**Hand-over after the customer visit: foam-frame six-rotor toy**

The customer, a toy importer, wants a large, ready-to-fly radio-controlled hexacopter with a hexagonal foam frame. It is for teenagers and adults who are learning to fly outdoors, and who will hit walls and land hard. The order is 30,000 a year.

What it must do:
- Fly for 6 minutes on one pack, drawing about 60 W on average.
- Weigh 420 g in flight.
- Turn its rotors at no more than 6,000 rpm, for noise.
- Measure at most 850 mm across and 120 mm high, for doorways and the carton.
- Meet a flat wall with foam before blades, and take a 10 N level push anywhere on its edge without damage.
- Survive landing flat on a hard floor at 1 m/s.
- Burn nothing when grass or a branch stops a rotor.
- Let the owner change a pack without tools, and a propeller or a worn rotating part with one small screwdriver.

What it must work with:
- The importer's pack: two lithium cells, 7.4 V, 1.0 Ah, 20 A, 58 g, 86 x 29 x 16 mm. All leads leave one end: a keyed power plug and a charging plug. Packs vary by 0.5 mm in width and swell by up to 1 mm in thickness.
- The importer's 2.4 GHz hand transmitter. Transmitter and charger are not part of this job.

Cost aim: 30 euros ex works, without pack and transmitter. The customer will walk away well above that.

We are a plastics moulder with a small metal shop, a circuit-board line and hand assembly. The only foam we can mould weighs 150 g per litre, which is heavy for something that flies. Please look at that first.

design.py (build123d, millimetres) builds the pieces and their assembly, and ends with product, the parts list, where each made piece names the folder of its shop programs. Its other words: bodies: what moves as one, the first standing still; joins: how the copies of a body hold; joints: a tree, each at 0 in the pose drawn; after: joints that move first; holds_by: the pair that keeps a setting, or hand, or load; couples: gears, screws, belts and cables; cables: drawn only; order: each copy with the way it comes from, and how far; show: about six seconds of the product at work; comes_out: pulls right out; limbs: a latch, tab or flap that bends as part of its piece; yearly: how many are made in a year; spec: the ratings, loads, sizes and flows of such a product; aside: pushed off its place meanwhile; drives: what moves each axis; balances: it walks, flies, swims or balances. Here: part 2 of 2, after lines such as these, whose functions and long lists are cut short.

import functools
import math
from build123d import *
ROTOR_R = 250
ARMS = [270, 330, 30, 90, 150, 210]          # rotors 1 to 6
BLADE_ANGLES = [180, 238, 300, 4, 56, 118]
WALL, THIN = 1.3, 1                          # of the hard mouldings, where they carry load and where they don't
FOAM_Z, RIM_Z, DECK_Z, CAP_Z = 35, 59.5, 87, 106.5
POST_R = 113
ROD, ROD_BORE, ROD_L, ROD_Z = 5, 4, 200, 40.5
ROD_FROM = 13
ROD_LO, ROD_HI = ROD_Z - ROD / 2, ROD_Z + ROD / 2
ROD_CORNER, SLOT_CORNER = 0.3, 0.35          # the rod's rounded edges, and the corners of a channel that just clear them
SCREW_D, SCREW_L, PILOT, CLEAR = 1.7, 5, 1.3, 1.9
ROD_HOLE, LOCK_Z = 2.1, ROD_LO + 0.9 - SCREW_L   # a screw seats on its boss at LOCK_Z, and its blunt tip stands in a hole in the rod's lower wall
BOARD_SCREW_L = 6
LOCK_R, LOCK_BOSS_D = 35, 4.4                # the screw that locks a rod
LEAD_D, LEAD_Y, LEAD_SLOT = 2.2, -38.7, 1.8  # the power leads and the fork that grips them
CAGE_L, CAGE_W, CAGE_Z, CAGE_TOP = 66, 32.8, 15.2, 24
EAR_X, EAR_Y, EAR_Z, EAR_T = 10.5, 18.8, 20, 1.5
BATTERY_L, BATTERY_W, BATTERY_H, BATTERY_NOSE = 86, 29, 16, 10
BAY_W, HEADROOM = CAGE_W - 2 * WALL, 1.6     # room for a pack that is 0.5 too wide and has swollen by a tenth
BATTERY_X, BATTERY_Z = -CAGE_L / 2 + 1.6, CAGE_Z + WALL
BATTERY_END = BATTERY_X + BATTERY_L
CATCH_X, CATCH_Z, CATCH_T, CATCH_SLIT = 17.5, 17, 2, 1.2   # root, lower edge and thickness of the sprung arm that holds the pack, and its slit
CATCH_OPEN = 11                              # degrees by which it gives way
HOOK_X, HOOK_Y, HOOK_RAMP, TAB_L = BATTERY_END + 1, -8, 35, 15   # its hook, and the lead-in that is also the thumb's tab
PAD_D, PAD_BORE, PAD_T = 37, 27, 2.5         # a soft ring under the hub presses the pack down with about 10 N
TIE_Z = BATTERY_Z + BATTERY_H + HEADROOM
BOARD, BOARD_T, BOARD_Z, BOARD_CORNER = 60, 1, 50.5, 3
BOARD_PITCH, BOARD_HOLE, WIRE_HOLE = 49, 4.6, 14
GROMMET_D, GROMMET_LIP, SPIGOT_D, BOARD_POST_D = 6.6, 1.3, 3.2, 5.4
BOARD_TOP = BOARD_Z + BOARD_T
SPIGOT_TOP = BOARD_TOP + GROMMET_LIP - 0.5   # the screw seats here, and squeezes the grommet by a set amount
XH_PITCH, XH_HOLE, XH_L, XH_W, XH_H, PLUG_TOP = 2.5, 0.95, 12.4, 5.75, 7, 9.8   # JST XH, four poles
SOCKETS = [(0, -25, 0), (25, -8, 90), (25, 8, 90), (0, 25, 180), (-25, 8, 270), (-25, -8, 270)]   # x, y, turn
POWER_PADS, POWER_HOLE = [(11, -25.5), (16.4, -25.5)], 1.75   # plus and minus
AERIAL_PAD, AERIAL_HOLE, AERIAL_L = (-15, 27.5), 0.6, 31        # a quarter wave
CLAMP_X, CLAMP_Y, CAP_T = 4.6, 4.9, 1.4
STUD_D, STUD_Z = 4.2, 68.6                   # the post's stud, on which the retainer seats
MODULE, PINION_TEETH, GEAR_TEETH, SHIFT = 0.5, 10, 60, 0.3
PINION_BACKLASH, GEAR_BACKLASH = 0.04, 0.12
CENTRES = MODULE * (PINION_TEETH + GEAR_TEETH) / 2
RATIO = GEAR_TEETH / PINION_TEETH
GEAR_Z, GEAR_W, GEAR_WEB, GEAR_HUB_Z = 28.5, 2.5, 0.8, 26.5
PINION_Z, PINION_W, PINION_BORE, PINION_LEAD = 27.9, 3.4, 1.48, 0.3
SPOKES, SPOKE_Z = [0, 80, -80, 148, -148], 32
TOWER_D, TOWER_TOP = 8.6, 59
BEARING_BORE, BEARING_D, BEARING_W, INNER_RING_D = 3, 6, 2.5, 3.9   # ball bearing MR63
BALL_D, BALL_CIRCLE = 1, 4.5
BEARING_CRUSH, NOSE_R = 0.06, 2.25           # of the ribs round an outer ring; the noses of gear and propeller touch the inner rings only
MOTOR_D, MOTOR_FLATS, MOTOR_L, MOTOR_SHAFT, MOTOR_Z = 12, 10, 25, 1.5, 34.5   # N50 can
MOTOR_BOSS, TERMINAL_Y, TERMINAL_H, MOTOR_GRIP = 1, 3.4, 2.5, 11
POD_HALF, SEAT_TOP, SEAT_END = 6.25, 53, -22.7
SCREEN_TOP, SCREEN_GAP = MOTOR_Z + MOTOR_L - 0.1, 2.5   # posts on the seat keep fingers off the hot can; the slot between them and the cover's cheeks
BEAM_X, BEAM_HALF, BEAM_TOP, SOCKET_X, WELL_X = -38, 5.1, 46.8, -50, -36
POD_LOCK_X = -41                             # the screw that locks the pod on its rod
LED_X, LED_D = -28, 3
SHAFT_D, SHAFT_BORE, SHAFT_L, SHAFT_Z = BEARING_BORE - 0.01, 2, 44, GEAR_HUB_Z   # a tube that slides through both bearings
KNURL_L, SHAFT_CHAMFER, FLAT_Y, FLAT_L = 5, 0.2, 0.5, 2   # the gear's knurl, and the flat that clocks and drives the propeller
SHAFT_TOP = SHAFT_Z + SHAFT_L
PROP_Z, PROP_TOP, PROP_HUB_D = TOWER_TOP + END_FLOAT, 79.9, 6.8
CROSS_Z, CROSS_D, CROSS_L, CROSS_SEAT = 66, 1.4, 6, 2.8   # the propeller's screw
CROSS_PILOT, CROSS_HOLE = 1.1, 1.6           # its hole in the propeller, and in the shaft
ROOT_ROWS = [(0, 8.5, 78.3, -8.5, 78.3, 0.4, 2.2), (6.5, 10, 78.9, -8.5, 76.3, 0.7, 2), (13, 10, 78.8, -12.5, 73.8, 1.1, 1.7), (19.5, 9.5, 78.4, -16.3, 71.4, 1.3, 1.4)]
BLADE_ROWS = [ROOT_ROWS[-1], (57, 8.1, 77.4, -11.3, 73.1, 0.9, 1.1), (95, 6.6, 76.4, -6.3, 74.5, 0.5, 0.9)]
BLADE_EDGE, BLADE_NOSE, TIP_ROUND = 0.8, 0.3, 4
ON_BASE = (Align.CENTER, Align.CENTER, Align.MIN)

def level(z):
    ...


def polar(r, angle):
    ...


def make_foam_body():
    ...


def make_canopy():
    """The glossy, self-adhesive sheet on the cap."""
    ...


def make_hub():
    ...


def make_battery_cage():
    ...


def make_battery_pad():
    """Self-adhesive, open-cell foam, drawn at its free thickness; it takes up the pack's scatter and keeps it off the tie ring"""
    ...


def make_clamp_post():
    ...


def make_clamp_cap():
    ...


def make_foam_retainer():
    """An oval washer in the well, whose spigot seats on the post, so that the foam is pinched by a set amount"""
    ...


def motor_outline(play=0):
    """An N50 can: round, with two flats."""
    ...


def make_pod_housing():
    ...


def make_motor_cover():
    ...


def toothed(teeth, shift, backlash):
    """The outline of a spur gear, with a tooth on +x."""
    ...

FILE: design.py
def make_spur_gear():
    teeth, web_z = toothed(GEAR_TEETH, -SHIFT, GEAR_BACKLASH), GEAR_Z + (GEAR_W - GEAR_WEB) / 2
    with BuildPart() as gear:
        extrude(level(GEAR_Z) * teeth, amount=GEAR_W)
        with BuildSketch(level(GEAR_Z), level(web_z + GEAR_WEB)):
            Circle(MODULE * GEAR_TEETH / 2 - 2.2)
        extrude(amount=(GEAR_W - GEAR_WEB) / 2, mode=Mode.SUBTRACT)
        # Hub: its nose bears on the lower bearing's inner ring; the knurl bites into its bore
        with BuildSketch(Plane.XZ):
            Polygon((0, GEAR_HUB_Z), (2.7, GEAR_HUB_Z), (2.8, web_z), (2.8, GEAR_Z + GEAR_W), (NOSE_R + 0.1, SPOKE_Z - 0.4), (NOSE_R, SPOKE_Z), (0, SPOKE_Z), align=None)
        revolve()
        with Locations((0, 0, SPOKE_Z)):
            CounterSinkHole(SHAFT_D / 2 - 0.025, SHAFT_D / 2 + 0.15, counter_sink_angle=40)
        with Locations((0, 0, GEAR_Z + GEAR_W)), PolarLocations(8.2, 6):
            Hole(3)
    return gear.part


def make_pinion():
    teeth = toothed(PINION_TEETH, SHIFT, PINION_BACKLASH)
    with BuildPart() as pinion:
        extrude(teeth, amount=PINION_W)
        with Locations((0, 0, PINION_W)):
            CounterSinkHole(PINION_BORE / 2, PINION_BORE / 2 + PINION_LEAD, counter_sink_angle=90)
    return pinion.part


def make_rotor_shaft():
    """Knurled at the foot for the gear, with a flat and a plain cross hole for the propeller. It pulls out downward with its gear, as a spare"""
    with BuildPart() as shaft:
        Cylinder(SHAFT_D / 2, SHAFT_L, align=ON_BASE)
        chamfer(shaft.edges().filter_by(GeomType.CIRCLE), SHAFT_CHAMFER)
        Hole(SHAFT_BORE / 2)
        with Locations((0, FLAT_Y, SHAFT_L - FLAT_L)):
            Box(2 * SHAFT_D, SHAFT_D, FLAT_L, align=(Align.CENTER, Align.MIN, Align.MIN), mode=Mode.SUBTRACT)
        with Locations((0, 0, CROSS_Z - SHAFT_Z)):
            Cylinder(CROSS_HOLE / 2, 2 * SHAFT_D, rotation=(90, 0, 0), mode=Mode.SUBTRACT)
    return shaft.part


def blade_stations(rows, way):
    """The rows of the blade along +x (way 1) or -x (way -1): x, the edge toward +y, the edge toward -y, camber, thickness."""
    return [(way * r, *[(way * y_lead, z_lead), (way * y_trail, z_trail)][::way], camber, thick) for r, y_lead, z_lead, y_trail, z_trail, camber, thick in rows]


def propeller_spans():
    """Three runs of sections from tip to tip: a blade, the common root, the other blade."""
    return [blade_stations(BLADE_ROWS, -1)[::-1], blade_stations(ROOT_ROWS, -1)[:0:-1] + blade_stations(ROOT_ROWS, 1), blade_stations(BLADE_ROWS, 1)]


def aerofoil(x, left, right, camber, thick):
    """A cambered section with round edges."""
    y, z = (left[0] + right[0]) / 2, (left[1] + right[1]) / 2 + camber
    with BuildSketch() as section:
        with BuildLine():
            upper = ThreePointArc((left[0], left[1] + BLADE_EDGE / 2), (y, z + thick / 2), (right[0], right[1] + BLADE_EDGE / 2))
            lower = ThreePointArc((right[0], right[1] - BLADE_EDGE / 2), (y, z - thick / 2), (left[0], left[1] - BLADE_EDGE / 2))
            ThreePointArc(upper @ 1, (right[0] - BLADE_NOSE, right[1]), lower @ 0)
            ThreePointArc(lower @ 1, (left[0] + BLADE_NOSE, left[1]), upper @ 0)
        make_face()
    return Plane.YZ.offset(x) * section.face()


def cross_hole():
    """The way of the propeller's screw, with a flat for its head."""
    with BuildPart() as hole:
        with Locations((0, 0, CROSS_Z)):
            Cylinder(CROSS_PILOT / 2, PROP_HUB_D + 0.2, rotation=(90, 0, 0))
        with BuildSketch(Plane.XZ.offset(-CROSS_SEAT)):
            with Locations((0, CROSS_Z)):
                Circle(CROSS_D + 0.1)
        extrude(amount=-2)
    return hole.part


def make_propeller_ccw():
    spans, hole = [[aerofoil(*station) for station in span] for span in propeller_spans()], cross_hole()
    tip, lead = BLADE_ROWS[-1][:2]
    with BuildPart() as propeller:
        for sections in spans:
            loft(sections)
        with BuildSketch(level(PROP_Z)):
            with PolarLocations(0, 2), Locations((tip - TIP_ROUND + 0.1, lead - TIP_ROUND + 0.6)):
                Rectangle(TIP_ROUND + 1, TIP_ROUND + 1, align=Align.MIN)
                Circle(TIP_ROUND, mode=Mode.SUBTRACT)
        extrude(amount=PROP_TOP - PROP_Z + 1, mode=Mode.SUBTRACT)
        # The sleeve's nose stands just clear of the upper bearing
        with BuildSketch(Plane.XZ):
            Polygon((0, PROP_Z), (NOSE_R, PROP_Z), (PROP_HUB_D / 2 - 0.25, PROP_Z + 0.8), (PROP_HUB_D / 2 + 0.05, ROOT_ROWS[0][2]), (PROP_HUB_D / 2 - 0.8, PROP_TOP), (0, PROP_TOP), align=None)
        revolve()
        # The bore seats on the shaft's end, and its key lies on the flat: the screw's holes are then in line
        bore = SHAFT_D / 2 + 0.03
        with BuildSketch(Plane.XZ):
            Polygon((0, PROP_Z), (bore + 0.3, PROP_Z), (bore, PROP_Z + 0.4), (bore, SHAFT_TOP), (0.9, SHAFT_TOP), (1, PROP_TOP), (0, PROP_TOP), align=None)
        revolve(mode=Mode.SUBTRACT)
        key_y, key_z = FLAT_Y + 0.05, SHAFT_TOP - FLAT_L + 0.3
        with BuildSketch(Plane.YZ):
            Polygon((key_y, SHAFT_TOP), (key_y, key_z + 0.3), (key_y + 0.3, key_z), (bore + 0.2, key_z), (bore + 0.2, SHAFT_TOP), align=None)
        extrude(amount=bore, both=True)
        add(hole, mode=Mode.SUBTRACT)
    return propeller.part


def make_propeller_cw():
    other_hand = make_propeller_ccw()
    with BuildPart() as propeller:
        add(other_hand)
        mirror(about=Plane.YZ, mode=Mode.REPLACE)
    return propeller.part


# ======================================================================== Board

def socket_pins(socket):
    """Battery plus, the motor's switched pole, lamp plus, lamp minus: alike on all six sockets."""
    x, y, turn = socket
    return [(x + dx, y + dy) for dx, dy in (polar(XH_PITCH * (k - 1.5), turn) for k in range(4))]


def make_flight_board():
    with BuildPart() as board:
        with BuildSketch():
            RectangleRounded(BOARD, BOARD, BOARD_CORNER)
            Circle(WIRE_HOLE / 2, mode=Mode.SUBTRACT)
            with GridLocations(BOARD_PITCH, BOARD_PITCH, 2, 2):
                Circle(BOARD_HOLE / 2, mode=Mode.SUBTRACT)
            with Locations(*[pin for socket in SOCKETS for pin in socket_pins(socket)]):
                Circle(XH_HOLE / 2, mode=Mode.SUBTRACT)
            with Locations(*POWER_PADS):
                Circle(POWER_HOLE / 2, mode=Mode.SUBTRACT)
            with Locations(AERIAL_PAD):
                Circle(AERIAL_HOLE / 2, mode=Mode.SUBTRACT)
        extrude(amount=BOARD_T)
    return board.part


# ======================================================================== Bought parts

def make_rod():
    with BuildPart() as rod:
        with BuildSketch(Plane.YZ):
            RectangleRounded(ROD, ROD, ROD_CORNER)
            Circle(ROD_BORE / 2, mode=Mode.SUBTRACT)
        extrude(amount=ROD_L)
        with Locations((LOCK_R - ROD_FROM, 0), (ROTOR_R + POD_LOCK_X - ROD_FROM, 0)):
            Cylinder(ROD_HOLE / 2, ROD, align=(Align.CENTER, Align.CENTER, Align.MAX), mode=Mode.SUBTRACT)
        with Locations((POST_R - ROD_FROM, 0)):
            Cylinder(ROD_HOLE / 2, ROD, align=ON_BASE, mode=Mode.SUBTRACT)
    return rod.part


def make_motor():
    """The can with its magnets, end cap and two solder tags; the shaft leaves downward."""
    outline = motor_outline()
    with BuildPart() as can:
        extrude(outline, amount=MOTOR_L)
        with Locations((0, 0, -MOTOR_BOSS)):
            Cylinder(2, MOTOR_L + 2 * MOTOR_BOSS, align=ON_BASE)
        with Locations((0, 0, MOTOR_L)), GridLocations(0, 2 * TERMINAL_Y, 1, 2):
            Box(1.5, 0.3, TERMINAL_H, align=ON_BASE)
        with Locations((0, 0, 1.5)):
            Cylinder(4.2, MOTOR_L - 4, align=ON_BASE, mode=Mode.SUBTRACT)
        with Locations((0, 0, -MOTOR_BOSS)):
            Cylinder(MOTOR_SHAFT / 2 + 0.02, MOTOR_L + 1, align=ON_BASE, mode=Mode.SUBTRACT)
        with Locations((2, 0, MOTOR_L - 3.5)):
            Cylinder(0.8, MOTOR_D, rotation=(90, 0, 0), mode=Mode.SUBTRACT)   # vents by the brushes
    return can.part


def make_armature():
    with BuildPart() as armature:
        with Locations((0, 0, PINION_Z - MOTOR_Z)):
            Cylinder(MOTOR_SHAFT / 2, MOTOR_L - 0.3 + MOTOR_Z - PINION_Z, align=ON_BASE)
        with Locations((0, 0, 1.6)):
            Cylinder(1.4, MOTOR_L - 4.2, align=ON_BASE)
        with Locations((0, 0, 3)):
            Cylinder(3.95, 15, align=ON_BASE)
    return armature.part


def make_outer_ring():
    """With the shields, and the row of balls as one hoop"""
    with BuildPart() as ring:
        Cylinder(BEARING_D / 2, BEARING_W, align=ON_BASE)
        Cylinder(INNER_RING_D / 2 + 0.05, BEARING_W, align=ON_BASE, mode=Mode.SUBTRACT)
        with Locations((0, 0, 0), (0, 0, BEARING_W - 0.2)):
            Cylinder(BEARING_D / 2 - 0.4, 0.2, align=ON_BASE, mode=Mode.SUBTRACT)
        with Locations((0, 0, BEARING_W / 2)):
            Torus(BALL_CIRCLE / 2, BALL_D / 2)
    return ring.part


def make_inner_ring():
    with BuildPart() as ring:
        Cylinder(INNER_RING_D / 2, BEARING_W, align=ON_BASE)
        Hole(BEARING_BORE / 2)
        with Locations((0, 0, BEARING_W / 2)):
            Torus(BALL_CIRCLE / 2, BALL_D / 2 + 0.03, mode=Mode.SUBTRACT)
    return ring.part


def make_led():
    with BuildPart() as led:
        Cylinder(LED_D / 2, 5.2, align=ON_BASE)
        fillet(led.edges().sort_by(Axis.Z)[-1], 1.45)
        Cylinder(1.9, 1, align=ON_BASE)
        with Locations((0, 0, -4)), GridLocations(2.5, 0, 2, 1):
            Box(0.5, 0.5, 4, align=ON_BASE)
    return led.part


def pan_screw(d, length, head_d, head_h, tip_d, tip_l, flange=0):
    """A cross-recessed pan head screw; with a flange if that has a diameter."""
    with BuildPart() as screw:
        Cylinder(head_d / 2, head_h, align=ON_BASE)
        fillet(screw.edges().sort_by(Axis.Z)[-1], 0.7)
        if flange:
            Cylinder(flange / 2, 0.5, align=ON_BASE)
        with BuildSketch(Plane.XZ):
            Polygon((0, -length), (tip_d / 2, -length), (d / 2, tip_l - length), (d / 2, 0), (0, 0), align=None)
        revolve()
        for z, across in ((head_h, 1.7), (0.5, 0.7)):
            with BuildSketch(level(z)):
                Rectangle(across, 0.4)
                Rectangle(0.4, across)
        loft(mode=Mode.SUBTRACT)
    return screw.part


def make_screw():
    return pan_screw(SCREW_D, SCREW_L, 3.2, 1.4, 1.3, 0.2)


def make_board_screw():
    return pan_screw(SCREW_D, BOARD_SCREW_L, 3.2, 1.6, 1.3, 0.2, flange=5.5)


def make_propeller_screw():
    return pan_screw(CROSS_D, CROSS_L, 2.6, 1.1, 1, 0.2)


def make_grommet():
    with BuildPart() as grommet:
        Cylinder(BOARD_HOLE / 2, BOARD_T, align=ON_BASE)
        with Locations((0, 0, -GROMMET_LIP), (0, 0, BOARD_T)):
            Cylinder(GROMMET_D / 2, GROMMET_LIP, align=ON_BASE)
        Hole(SPIGOT_D / 2)
    return grommet.part


def make_battery():
    """The sleeve shrinks down over the protection circuit at the lead end."""
    with BuildPart() as battery:
        for x, less in ((0, 0), (BATTERY_L - BATTERY_NOSE, 0), (BATTERY_L, 4)):
            with BuildSketch(Plane.YZ.offset(x)):
                with Locations((0, BATTERY_H / 2)):
                    RectangleRounded(BATTERY_W - less, BATTERY_H - less, 2.5)
        loft(ruled=True)
        fillet(battery.faces().filter_by(Axis.X).edges(), 1.2)
    return battery.part


def make_aerial():
    with BuildPart() as aerial:
        Cylinder(0.5, AERIAL_L, align=ON_BASE)
        Cylinder(AERIAL_HOLE / 2 - 0.05, BOARD_T + 0.8, align=(Align.CENTER, Align.CENTER, Align.MAX))
    return aerial.part


def make_arm_socket():
    """JST B4B-XH-A, with the two slots that key the plug."""
    with BuildPart() as socket:
        with Locations((0, -0.525)):
            Box(XH_L, XH_W, XH_H, align=ON_BASE)
        with Locations((0, -0.525, 2)):
            Box(XH_L - 1.6, XH_W - 1.6, XH_H, align=ON_BASE, mode=Mode.SUBTRACT)
        with Locations((0, 2, 2)), GridLocations(3 * XH_PITCH, 0, 2, 1):
            Box(1.5, 2, XH_H, align=ON_BASE, mode=Mode.SUBTRACT)
        with Locations((0, 0, -3.4)), GridLocations(XH_PITCH, 0, 4, 1):
            Box(0.64, 0.64, 9.4, align=ON_BASE)
    return socket.part


def xh_plug(poles):
    """A JST XHP housing with its contacts, standing as in its socket."""
    length = XH_L - 1.6 + XH_PITCH * (poles - 4)
    with BuildPart() as plug:
        with Locations((0, -0.525, 2)):
            Box(length, XH_W - 1.6, PLUG_TOP - 2, align=ON_BASE)
        with Locations((0, -0.525, PLUG_TOP - 1)):
            Box(length + 1.5, XH_W - 0.6, 1, align=ON_BASE)
        with Locations((0, 1.8, 2.5)), GridLocations((poles - 1) * XH_PITCH, 0, 2, 1):
            Box(1.2, 0.8, PLUG_TOP - 3, align=ON_BASE)
        with GridLocations(XH_PITCH, 0, poles, 1):
            Box(0.64, 0.64, 6.2, align=ON_BASE, mode=Mode.SUBTRACT)
    return plug.part


def make_arm_plug():
    return xh_plug(4)


def make_balance_plug():
    return xh_plug(3)


POWER_L, POWER_W, POWER_H = 11, 8, 6


def power_nose():
    """The plug's nose: two cut corners let it in one way only."""
    with BuildPart() as nose:
        with BuildSketch(Plane.YZ) as section:
            Rectangle(POWER_W - 1.6, POWER_H - 1.6)
            chamfer(section.vertices().group_by(Axis.Y)[-1], 1.2)
        extrude(amount=6)
    return nose.part


def make_power_socket():
    """On the board's lead; its mouth looks to -x."""
    nose = power_nose()
    with BuildPart() as socket:
        Box(POWER_L, POWER_W, POWER_H, align=(Align.MIN, Align.CENTER, Align.CENTER))
        add(nose, mode=Mode.SUBTRACT)
        with Locations((5, 0, -POWER_H / 2 - 0.4)):
            Box(7, 3, 1)
    return socket.part


def make_power_plug():
    """On the battery's lead."""
    nose = power_nose()
    with BuildPart() as plug:
        Box(POWER_L - 4, POWER_W, POWER_H, align=(Align.MAX, Align.CENTER, Align.CENTER))
        add(nose)
    return plug.part


# ======================================================================== Places

def arm(k):
    return Rot(0, 0, ARMS[k])


def pod(k):
    return arm(k) * Pos(ROTOR_R, 0, 0)


def rotor(k):
    return pod(k) * Rot(0, 0, BLADE_ANGLES[k] - ARMS[k])


def motor(k):
    return pod(k) * Pos(-CENTRES, 0, MOTOR_Z)


def post(k):
    return arm(k) * Pos(POST_R, 0, 0)


SIX = range(6)
FROM_BELOW = Rot(180, 0, 0)
CORNERS = [(1, 1), (-1, 1), (-1, -1), (1, -1)]
BEARING_ZS = (SPOKE_Z, TOWER_TOP - BEARING_W)
POWER_AT, BALANCE_AT = (68, LEAD_Y, 28), (84, 30, 27)

if __name__ == "__main__":
    rod, housing, cover, can, armature = make_rod(), make_pod_housing(), make_motor_cover(), make_motor(), make_armature()
    pinion, gear, shaft, outer_ring, inner_ring = make_pinion(), make_spur_gear(), make_rotor_shaft(), make_outer_ring(), make_inner_ring()
    clockwise, anticlockwise, led = make_propeller_cw(), make_propeller_ccw(), make_led()
    clamp_post, clamp_cap, retainer = make_clamp_post(), make_clamp_cap(), make_foam_retainer()
    screw, board_screw, propeller_screw = make_screw(), make_board_screw(), make_propeller_screw()
    grommet, arm_socket, arm_plug = make_grommet(), make_arm_socket(), make_arm_plug()
    assembly = Compound(children=[
        Location() * make_hub(),  # Hub-1
        Location() * make_foam_body(),  # Foam body-1
        Pos(0, 0, CAP_Z) * make_canopy(),  # Canopy-1
        Location() * make_battery_cage(),  # Battery cage-1
        Pos(0, 0, TIE_Z - PAD_T) * make_battery_pad(),  # Battery pad-1
        Pos(BATTERY_X, 0, BATTERY_Z) * make_battery(),  # Battery-1
        Pos(POWER_AT) * Rot(0, 0, 180) * make_power_plug(),  # Power plug-1
        Pos(POWER_AT) * Rot(0, 0, 180) * make_power_socket(),  # Power socket-1
        Pos(BALANCE_AT) * Rot(0, -90, 0) * Rot(0, 0, 90) * make_balance_plug(),  # Balance plug-1
        Pos(0, 0, BOARD_Z) * make_flight_board(),  # Flight board-1
        Pos(*AERIAL_PAD, BOARD_TOP) * make_aerial(),  # Aerial-1
        *[Pos(i * BOARD_PITCH / 2, j * BOARD_PITCH / 2, BOARD_Z) * grommet for i, j in CORNERS],  # Grommet
        *[Pos(i * BOARD_PITCH / 2, j * BOARD_PITCH / 2, SPIGOT_TOP) * board_screw for i, j in CORNERS],  # Board screw
        *[Pos(x, y, BOARD_TOP) * Rot(0, 0, turn) * arm_socket for x, y, turn in SOCKETS],  # Arm socket
        *[Pos(x, y, BOARD_TOP) * Rot(0, 0, turn) * arm_plug for x, y, turn in SOCKETS],  # Arm plug
        *[Pos(i * EAR_X, j * EAR_Y, EAR_Z) * FROM_BELOW * screw for i, j in CORNERS],  # Cage screw
        *[arm(k) * Pos(ROD_FROM, 0, ROD_Z) * rod for k in SIX],  # Rod
        *[arm(k) * Pos(LOCK_R, 0, LOCK_Z) * FROM_BELOW * screw for k in SIX],  # Rod screw
        *[pod(k) * Pos(POD_LOCK_X, 0, LOCK_Z) * FROM_BELOW * screw for k in SIX],  # Pod screw
        *[post(k) * clamp_post for k in SIX],  # Clamp post
        *[post(k) * clamp_cap for k in SIX],  # Clamp cap
        *[post(k) * Pos(x, CLAMP_Y, ROD_LO - CAP_T) * FROM_BELOW * screw for k in SIX for x in (-CLAMP_X, CLAMP_X)],  # Clamp screw
        *[post(k) * retainer for k in SIX],  # Foam retainer
        *[post(k) * Pos(0, 0, STUD_Z + WALL) * screw for k in SIX],  # Retainer screw
        *[pod(k) * housing for k in SIX],  # Pod housing
        *[pod(k) * cover for k in SIX],  # Motor cover
        *[pod(k) * Pos(LED_X, 0, ROD_LO + 1) * FROM_BELOW * Rot(0, 0, 90) * led for k in SIX],  # LED
        *[motor(k) * can for k in SIX],  # Motor
        *[motor(k) * armature for k in SIX],  # Motor armature
        *[pod(k) * Pos(-CENTRES, 0, PINION_Z) * Rot(0, 0, 180 / PINION_TEETH) * pinion for k in SIX],  # Pinion
        *[pod(k) * gear for k in SIX],  # Spur gear
        *[rotor(k) * Pos(0, 0, SHAFT_Z) * shaft for k in SIX],  # Rotor shaft
        *[pod(k) * Pos(0, 0, z) * outer_ring for k in SIX for z in BEARING_ZS],  # Bearing outer ring
        *[pod(k) * Pos(0, 0, z) * inner_ring for k in SIX for z in BEARING_ZS],  # Bearing inner ring
        *[rotor(k) * clockwise for k in SIX[0::2]],  # Propeller CW
        *[rotor(k) * anticlockwise for k in SIX[1::2]],  # Propeller CCW
        *[rotor(k) * Pos(0, CROSS_SEAT, CROSS_Z) * Rot(-90, 0, 0) * propeller_screw for k in SIX],  # Propeller screw
    ])


# ======================================================================== Wiring
# Rail 7.4 V: the 2S pack, through the keyed power plug, two 18 AWG leads and the board's 20 A fuse; 8 A in hover, 16 A at full throttle, 18 A with all six at their limit. Pulling the plug stops all drives.
# Rail 3.3 V: the board's regulator, 60 mA, for controller, gyro, receiver and six current amplifiers, which all sit on the board; the receiver has a wire aerial.
# Motors 1 to 6: low-side MOSFETs Q1 to Q6, sockets J1 to J6, poles 1 and 2, a 26 AWG pair inside each rod; 2.7 A at full throttle. No brakes or encoders.
#   The controller caps their mean voltage at 7.4 V, so that a full pack's 8.4 V doesn't turn the rotors faster than 6,000 rpm.
#   A blocked motor (0.85 ohm) would draw 8.7 A. Each has a shunt, R41 to R46, read by an amplifier, U11 to U16: the controller holds it to the 3 A of plug and wire.
#   A rotor that speeds up runs at this limit too, so a blocked one is known by its missing back-EMF: all six stop if a motor takes over 1 A at less than 1.6 V an ampere for 0.5 s.
#   The six harnesses and the six sockets are alike. Motors 1, 3 and 5 have the red wire on their plus tag, motors 2, 4 and 6 the blue one, so that neighbours turn opposite ways.
# LEDs 1 to 6: switched together by Q7, poles 3 and 4 of the same sockets, a 30 AWG pair in the same rod; 10 mA each.
# The balance lead reaches both ends of the pack and the point between its cells; only the charger takes it.

UP, DOWN, OUT, IN = (0, 0, 1), (0, 0, -1), (1, 0, 0), (-1, 0, 0)


def point(place, at):
    return [round(v, 2) for v in (place * Pos(at)).position]


def heading(place, way):
    return [round(v, 4) for v in (place * Pos(Vector(way).normalized())).position - place.position]


def via(at, way, place=Location(), body="frame"):
    return [body, point(place, at), heading(place, way)]


def arm_wire(k, pole, d, colour):
    """From the plug over the board, down through its middle, along the rod, to a tag of the motor or a leg of the LED."""
    lamp = pole > 1
    side = (-1, 1)[(pole + (0 if lamp else k)) % 2]   # on every second arm the motor's wires change sides
    y, z, r = (0.5 * side, ROD_Z - 0.65, 3.8) if lamp else (0.62 * side, ROD_Z + 0.5, 5.4)
    pin = Vector(*socket_pins(SOCKETS[k])[pole], BOARD_TOP + PLUG_TOP)
    drop = Vector(*point(arm(k), (r, y, pin.Z)))
    crown = (pin + drop) / 2 + Vector(0, 0, 11 if lamp else 8.5)
    way = [via(pin, UP), via(crown, drop - pin), via(drop, DOWN), via((r, y, z + 6.5), DOWN, arm(k)),
           via((ROD_FROM - 1.5, y, z), OUT, arm(k)), via((WELL_X - 0.5, y, z), OUT, pod(k))]
    if lamp:
        way.append(via((LED_X - 0.25, 1.25 * side, ROD_LO + 2.2), OUT, pod(k)))
    else:
        way += [via((-30.3, 0.9 * side, ROD_Z + 5.5), (0.15, 0, 1), pod(k)), via((-27.5 + side, 1.6 * side, SEAT_TOP + 2), (0.3, 0.3 * side, 1), pod(k)),
                via((-25, 2.5 * side, SCREEN_TOP + 1.5), (1, 0.2 * side, 0.7), pod(k)),   # over the posts
                via((-CENTRES - 0.75, TERMINAL_Y * side, MOTOR_Z + MOTOR_L + 1.9), OUT, pod(k))]
    return {"d": d, "finish": f"{colour} plastic", "through": way}


def power_wires(side, pad, colour):
    """One pole from the battery to its plug, and from the socket to the board."""
    x, y, z = POWER_AT
    y -= 1.7 * side
    bend, start_y = (pad[1] - LEAD_Y) / 2, -3 + 1.3 * side
    from_battery = [via((BATTERY_END, start_y, BATTERY_Z + BATTERY_H / 2), OUT, body="battery"), via((x + 26 + 1.5 * side, (y + start_y) / 2, z - 2), (0, -1, 0)),
                    via((x + POWER_L - 4, y, z), IN)]
    to_board = [via((x - POWER_L, y, z), IN), via((pad[0] + 11 - 1.5 * side, LEAD_Y, z + 1.5 * side), IN), via((pad[0], LEAD_Y, z + 11), UP), via((pad[0], LEAD_Y, BOARD_TOP + 1), UP),
                via((pad[0], LEAD_Y + bend, BOARD_TOP + 1 + bend), (0, 1, 0)), via((*pad, BOARD_TOP), DOWN)]
    return [{"d": LEAD_D, "finish": f"{colour} plastic", "through": way} for way in (from_battery, to_board)]


def balance_wire(pole, colour):
    x, y, z = BALANCE_AT
    return {"d": 1.3, "finish": f"{colour} plastic", "through": [via(at, OUT, body="battery") for at in ((BATTERY_END, 8 + 1.5 * pole, BATTERY_Z + 8), (x - PLUG_TOP, y + XH_PITCH * pole, z))]}


cables = [
    *[arm_wire(k, pole, d, colour) for k in SIX for pole, (d, colour) in enumerate([(1.1, "red"), (1.1, "blue"), (0.8, "white"), (0.8, "black")])],
    *power_wires(-1, POWER_PADS[0], "red"), *power_wires(1, POWER_PADS[1], "black"),
    *[balance_wire(pole, colour) for pole, colour in ((-1, "black"), (0, "white"), (1, "red"))],
]


# ======================================================================== Product

def copies(piece, numbers):
    return [f"{piece}-{n}" for n in numbers]


def pair(piece, n):
    """The two copies of a piece that belong to arm n."""
    return copies(piece, (2 * n - 1, 2 * n))


def propeller(n):
    return f"Propeller {'CW' if n % 2 else 'CCW'}-{(n + 1) // 2}"


def put(names, way=None, travel=20):
    return {"put": names, "from": list(way), "travel": travel} if way else {"put": names}


def pod_steps(n):
    """A pod is built on the bench and pushed onto its rod. Each bearing is pressed by its outer ring onto its shoulder, with no shaft in it."""
    low, high = zip(pair("Bearing outer ring", n), pair("Bearing inner ring", n))
    return [{"group": f"pod {n}", "steps": [
        put([f"Pod housing-{n}"]), put(list(low), DOWN, 40), put(list(high), UP),
        {"group": f"motor {n}", "steps": [put([f"Motor-{n}", f"Motor armature-{n}"]), put([f"Pinion-{n}"], DOWN, 10)]}, put([f"@motor {n}"], UP, 45)]},
        put([f"@pod {n}"], heading(arm(n - 1), OUT))]


def rotor_steps(n):
    """The shaft slides up through its bearings; the propeller is pushed onto its seat, and screwed from outside."""
    return [{"group": f"shaft {n}", "steps": [put([f"Rotor shaft-{n}"]), put([f"Spur gear-{n}"], DOWN, 10)]}, put([f"@shaft {n}"], DOWN, 75),
            put([propeller(n)], UP, 55), put([f"Propeller screw-{n}"], heading(rotor(n - 1), (0, 1, 0)), 7)]


NUMBERS, FOUR = range(1, 7), range(1, 5)
BLACK = "#1b1a1d plastic"
MOTOR_NAME = "brushed DC motor N50, 7.4 V, 20 W, 2.7 A, 36000 rpm, with suppression capacitor"
BEARING_NAME = f"ball bearing MR63ZZ, {BEARING_BORE} x {BEARING_D} x {BEARING_W}"
POWER_NAME = "keyed two-pole battery connector, 20 A"
ARM_PLUG_NAME = "JST XH connector, four poles, 3 A"
TAPPING = {"bought": f"thread-forming pan head screw for plastics {SCREW_D} x {SCREW_L}, blunt tip", "material": "steel", "finish": "zinc steel", "grams": 0.15,
           "threads": [{"male": True, "d": SCREW_D, "pitch": -0.6, "from": [0, 0, 0], "to": [0, 0, -SCREW_L]}]}

product = {
    "name": "Foam-frame RC toy hexacopter drone, 760 mm",
    "yearly": 30000,
    "pieces": {
        "Foam body": {"folder": "foam_body", "material": "foam", "finish": "#2b282d foam"},
        "Canopy": {"folder": "canopy", "material": "PVC", "finish": "#232526 plastic"},
        "Hub": {"folder": "hub", "material": "ABS", "finish": BLACK},
        "Battery cage": {"folder": "battery_cage", "material": "PA6", "finish": BLACK},   # tough, for hard landings and for its sprung arm
        "Battery pad": {"folder": "battery_pad", "material": "foam", "finish": "#2b282d foam"},
        "Clamp post": {"folder": "clamp_post", "material": "ABS", "finish": BLACK},
        "Clamp cap": {"folder": "clamp_cap", "material": "ABS", "finish": BLACK},
        "Foam retainer": {"folder": "foam_retainer", "material": "ABS", "finish": BLACK},
        "Pod housing": {"folder": "pod_housing", "material": "PA6", "finish": BLACK},   # the motor's can reaches 70 C in hover, and 95 C in a long climb
        "Motor cover": {"folder": "motor_cover", "material": "PA6", "finish": BLACK},   # as close to the can as the housing

        "Spur gear": {"folder": "spur_gear", "material": "acetal (POM)", "finish": "#f1ede2 plastic"},
        "Pinion": {"folder": "pinion", "material": "brass C360", "finish": "brass"},
        "Rotor shaft": {"folder": "rotor_shaft", "material": "stainless steel 304", "finish": "stainless steel"},   # hard-drawn tube
        "Propeller CW": {"folder": "propeller_cw", "material": "PP", "finish": "#f86a1e plastic"},
        "Propeller CCW": {"folder": "propeller_ccw", "material": "PP", "finish": "#f4d630 plastic"},
        "Flight board": {"folder": "flight_board", "material": "FR4", "finish": "blue"},
        "Rod": {"bought": "pultruded carbon-fibre square tube 5 x 5, bore 4, cut to 200 and drilled three times", "material": "carbon fibre", "finish": "#202022 plastic", "grams": 3.7},
        "Motor": {"bought": MOTOR_NAME, "material": "steel", "finish": "zinc steel", "grams": 8},
        "Motor armature": {"bought": MOTOR_NAME, "material": "steel", "finish": "steel", "grams": 3.5},
        "Bearing outer ring": {"bought": BEARING_NAME, "material": "steel", "finish": "steel", "grams": 0.2},
        "Bearing inner ring": {"bought": BEARING_NAME, "material": "steel", "finish": "steel", "grams": 0.08},
        "LED": {"bought": "LED 3"},
        # The thermistor serves the pack's own protection circuit, and has no lead of its own
        "Battery": {"bought": "lithium-polymer battery 2S 7.4 V 1.0 Ah 20C, with protection circuit and thermistor", "finish": "#1f6fe0 plastic", "grams": 58},
        "Power plug": {"bought": POWER_NAME, "material": "PA6", "finish": BLACK, "grams": 0.8},
        "Power socket": {"bought": POWER_NAME, "material": "PA6", "finish": BLACK, "grams": 0.8},
        "Balance plug": {"bought": "JST XH plug, three poles", "material": "PA6", "finish": "white plastic", "grams": 0.3},
        "Arm socket": {"bought": ARM_PLUG_NAME, "material": "PA6", "finish": "white plastic", "grams": 0.4},
        "Arm plug": {"bought": ARM_PLUG_NAME, "material": "PA6", "finish": "white plastic", "grams": 0.4},
        "Aerial": {"bought": "wire aerial 2.4 GHz, 31 mm, insulated solid copper", "material": "copper", "finish": "white plastic", "grams": 0.1},
        "Grommet": {"bought": "silicone damping grommet 3.2 x 6.6 x 3.6, groove 4.6 x 1", "material": "silicone", "finish": "red rubber", "grams": 0.1},
        "Board screw": {"bought": "thread-forming washer head screw for plastics 1.7 x 6, blunt tip", "material": "steel", "finish": "zinc steel", "grams": 0.25,
                        "threads": [{"male": True, "d": SCREW_D, "pitch": -0.6, "from": [0, 0, 0], "to": [0, 0, -BOARD_SCREW_L]}]},
        "Cage screw": TAPPING, "Rod screw": TAPPING, "Pod screw": TAPPING, "Clamp screw": TAPPING, "Retainer screw": TAPPING,
        "Propeller screw": {"bought": f"thread-forming pan head screw for plastics {CROSS_D} x {CROSS_L}, blunt tip", "material": "steel", "finish": "zinc steel", "grams": 0.1,
                            "threads": [{"male": True, "d": CROSS_D, "pitch": -0.45, "from": [0, 0, 0], "to": [0, 0, -CROSS_L]}]},
    },
    "bodies": {
        "frame": ["Hub-1"],
        "battery": ["Battery-1", "Balance plug-1"],
        **{f"rotor {n}": [f"Rotor shaft-{n}", f"Spur gear-{n}", propeller(n), f"Propeller screw-{n}", *pair("Bearing inner ring", n)] for n in NUMBERS},
        **{f"armature {n}": [f"Motor armature-{n}", f"Pinion-{n}"] for n in NUMBERS},
    },
    "joins": [
        ["Canopy-1", "Foam body-1", "glue"], ["Battery pad-1", "Hub-1", "glue"],   # by their own adhesive backs
        ["Aerial-1", "Flight board-1", "solder"],
        # Rod, motor and outer rings are pressed between crush ribs, the gear onto a knurl; a screw locks the rod as well, and the cover the motor
        *[[f"{a}-{n}", f"{b}-{n}", how] for n in NUMBERS for a, b, how in (
            ("Rod", "Pod housing", "press"), ("Motor", "Pod housing", "press"), ("LED", "Pod housing", "glue"), ("Motor cover", "Pod housing", "snap"),
            ("Pinion", "Motor armature", "press"), ("Spur gear", "Rotor shaft", "press"))],
        *[[ring, f"Pod housing-{n}", "press"] for n in NUMBERS for ring in pair("Bearing outer ring", n)],
        *[[f"Arm socket-{n}", "Flight board-1", "solder"] for n in NUMBERS],
    ],
    # Each axis points so that a positive turn gives lift
    "joints": [
        *[{"name": f"rotor {n}", "type": "hinge", "on": "frame", "moves": f"rotor {n}", "at": point(pod(n - 1), (0, 0, ROD_Z)), "axis": [0, 0, (1, -1)[n % 2]]} for n in NUMBERS],
        *[{"name": f"motor {n}", "type": "hinge", "on": "frame", "moves": f"armature {n}", "at": point(motor(n - 1), (0, 0, 0)), "axis": [0, 0, (1, -1)[n % 2]]} for n in NUMBERS],
        # The pack is pushed into its cage by hand, until the catch drops behind it; a thumb holds the catch aside to draw it out, once its power plug is pulled
        {"name": "battery", "type": "slide", "on": "frame", "moves": "battery", "at": [0, 0, BATTERY_Z + BATTERY_H / 2], "axis": list(OUT),
         "range": [0, math.ceil(CAGE_L / 2 - BATTERY_X)], "comes_out": True, "after": {"battery catch": CATCH_OPEN}, "holds_by": ["Battery pad-1", "Battery-1"]},
    ],
    "limbs": [{"name": "battery catch", "of": "Battery cage-1", "box": [[CATCH_X, -CAGE_W, CATCH_Z - 0.2], [HOOK_X + TAB_L, 0, CAGE_TOP + 1]],
               "at": [CATCH_X, -(BAY_W + CATCH_T) / 2, CAGE_TOP], "axis": list(DOWN), "range": [0, CATCH_OPEN]}],
    "couples": [{"follows": f"motor {n}", "drive": f"rotor {n}", "ratio": -RATIO, "between": [f"Pinion-{n}", f"Spur gear-{n}"]} for n in NUMBERS],
    "drives": [{"joint": f"rotor {n}", "by": [f"Motor-{n}", f"Motor armature-{n}"], "rated": 0.012, "peak": 0.022, "speed": 36000, "brake": False} for n in NUMBERS],
    "balances": True,
    "cables": cables,
    # The wires are no steps of their own. A harness comes with its plug on, and its four tinned ends are drawn from the hub's middle through the bare rod, then up into the pod's open well.
    # There they are soldered to the motor's free-standing tags and to the LED, before the LED goes into its seat and the cover goes on. The plugs pass the board's middle hole
    "order": [
        put(["Hub-1"]),
        *[put([f"Rod-{n}"], heading(arm(n - 1), OUT), 35) for n in NUMBERS], put(copies("Rod screw", NUMBERS), DOWN),
        *[step for n in NUMBERS for step in pod_steps(n)], put(copies("Pod screw", NUMBERS), DOWN),
        put(copies("LED", NUMBERS), UP, 25), put(copies("Motor cover", NUMBERS), UP, 40),
        {"group": "board", "steps": [put(["Flight board-1"]), put(copies("Arm socket", NUMBERS), UP), put(["Aerial-1"], UP, 8), put(copies("Grommet", FOUR), UP, 8)]},
        put(["@board"], UP), put(copies("Board screw", FOUR), UP), put(copies("Arm plug", NUMBERS), UP),
        put(["Battery pad-1"], DOWN), put(["Battery cage-1"], DOWN), put(copies("Cage screw", FOUR), DOWN),
        put(copies("Clamp post", NUMBERS), UP),
        *[put([f"Clamp cap-{n}"], heading(arm(n - 1), (0, -1, 0))) for n in NUMBERS],
        put(copies("Clamp screw", range(1, 13)), DOWN),
        put(["Foam body-1"], UP, 60), put(copies("Foam retainer", NUMBERS), UP, 45), put(copies("Retainer screw", NUMBERS), UP, 45), put(["Canopy-1"], UP),
        *[step for n in NUMBERS for step in rotor_steps(n)],
        put(["Power socket-1"], DOWN), {**put(["Battery-1"], OUT, 105), "aside": {"battery catch": [0, -BAY_W / 2 - HOOK_Y, 0]}},
        put(["Power plug-1"], OUT, 8), put(["Balance plug-1"], DOWN),
    ],
    "show": [
        {"move": {f"rotor {n}": 360 for n in NUMBERS}, "seconds": 1.5},
        {"light": True, "seconds": 0.2},
        {"move": {f"rotor {n}": 1440 for n in NUMBERS}, "seconds": 1.5, "steady": True},
        {"move": {f"rotor {n}": (2160, 2880)[n % 2] for n in NUMBERS}, "seconds": 1.5, "steady": True},
        {"move": {f"rotor {n}": (2160, 2880)[n % 2] + (1440 if 3 <= n <= 5 else 720) for n in NUMBERS}, "seconds": 1.5, "steady": True},
    ],
    "spec": {"size": [731, 760, 107], "grams": 420, "volts": 7.4, "watts": 60, "run_hours": 0.1, "use": "toy, outdoor", "rpm": 6000},
}
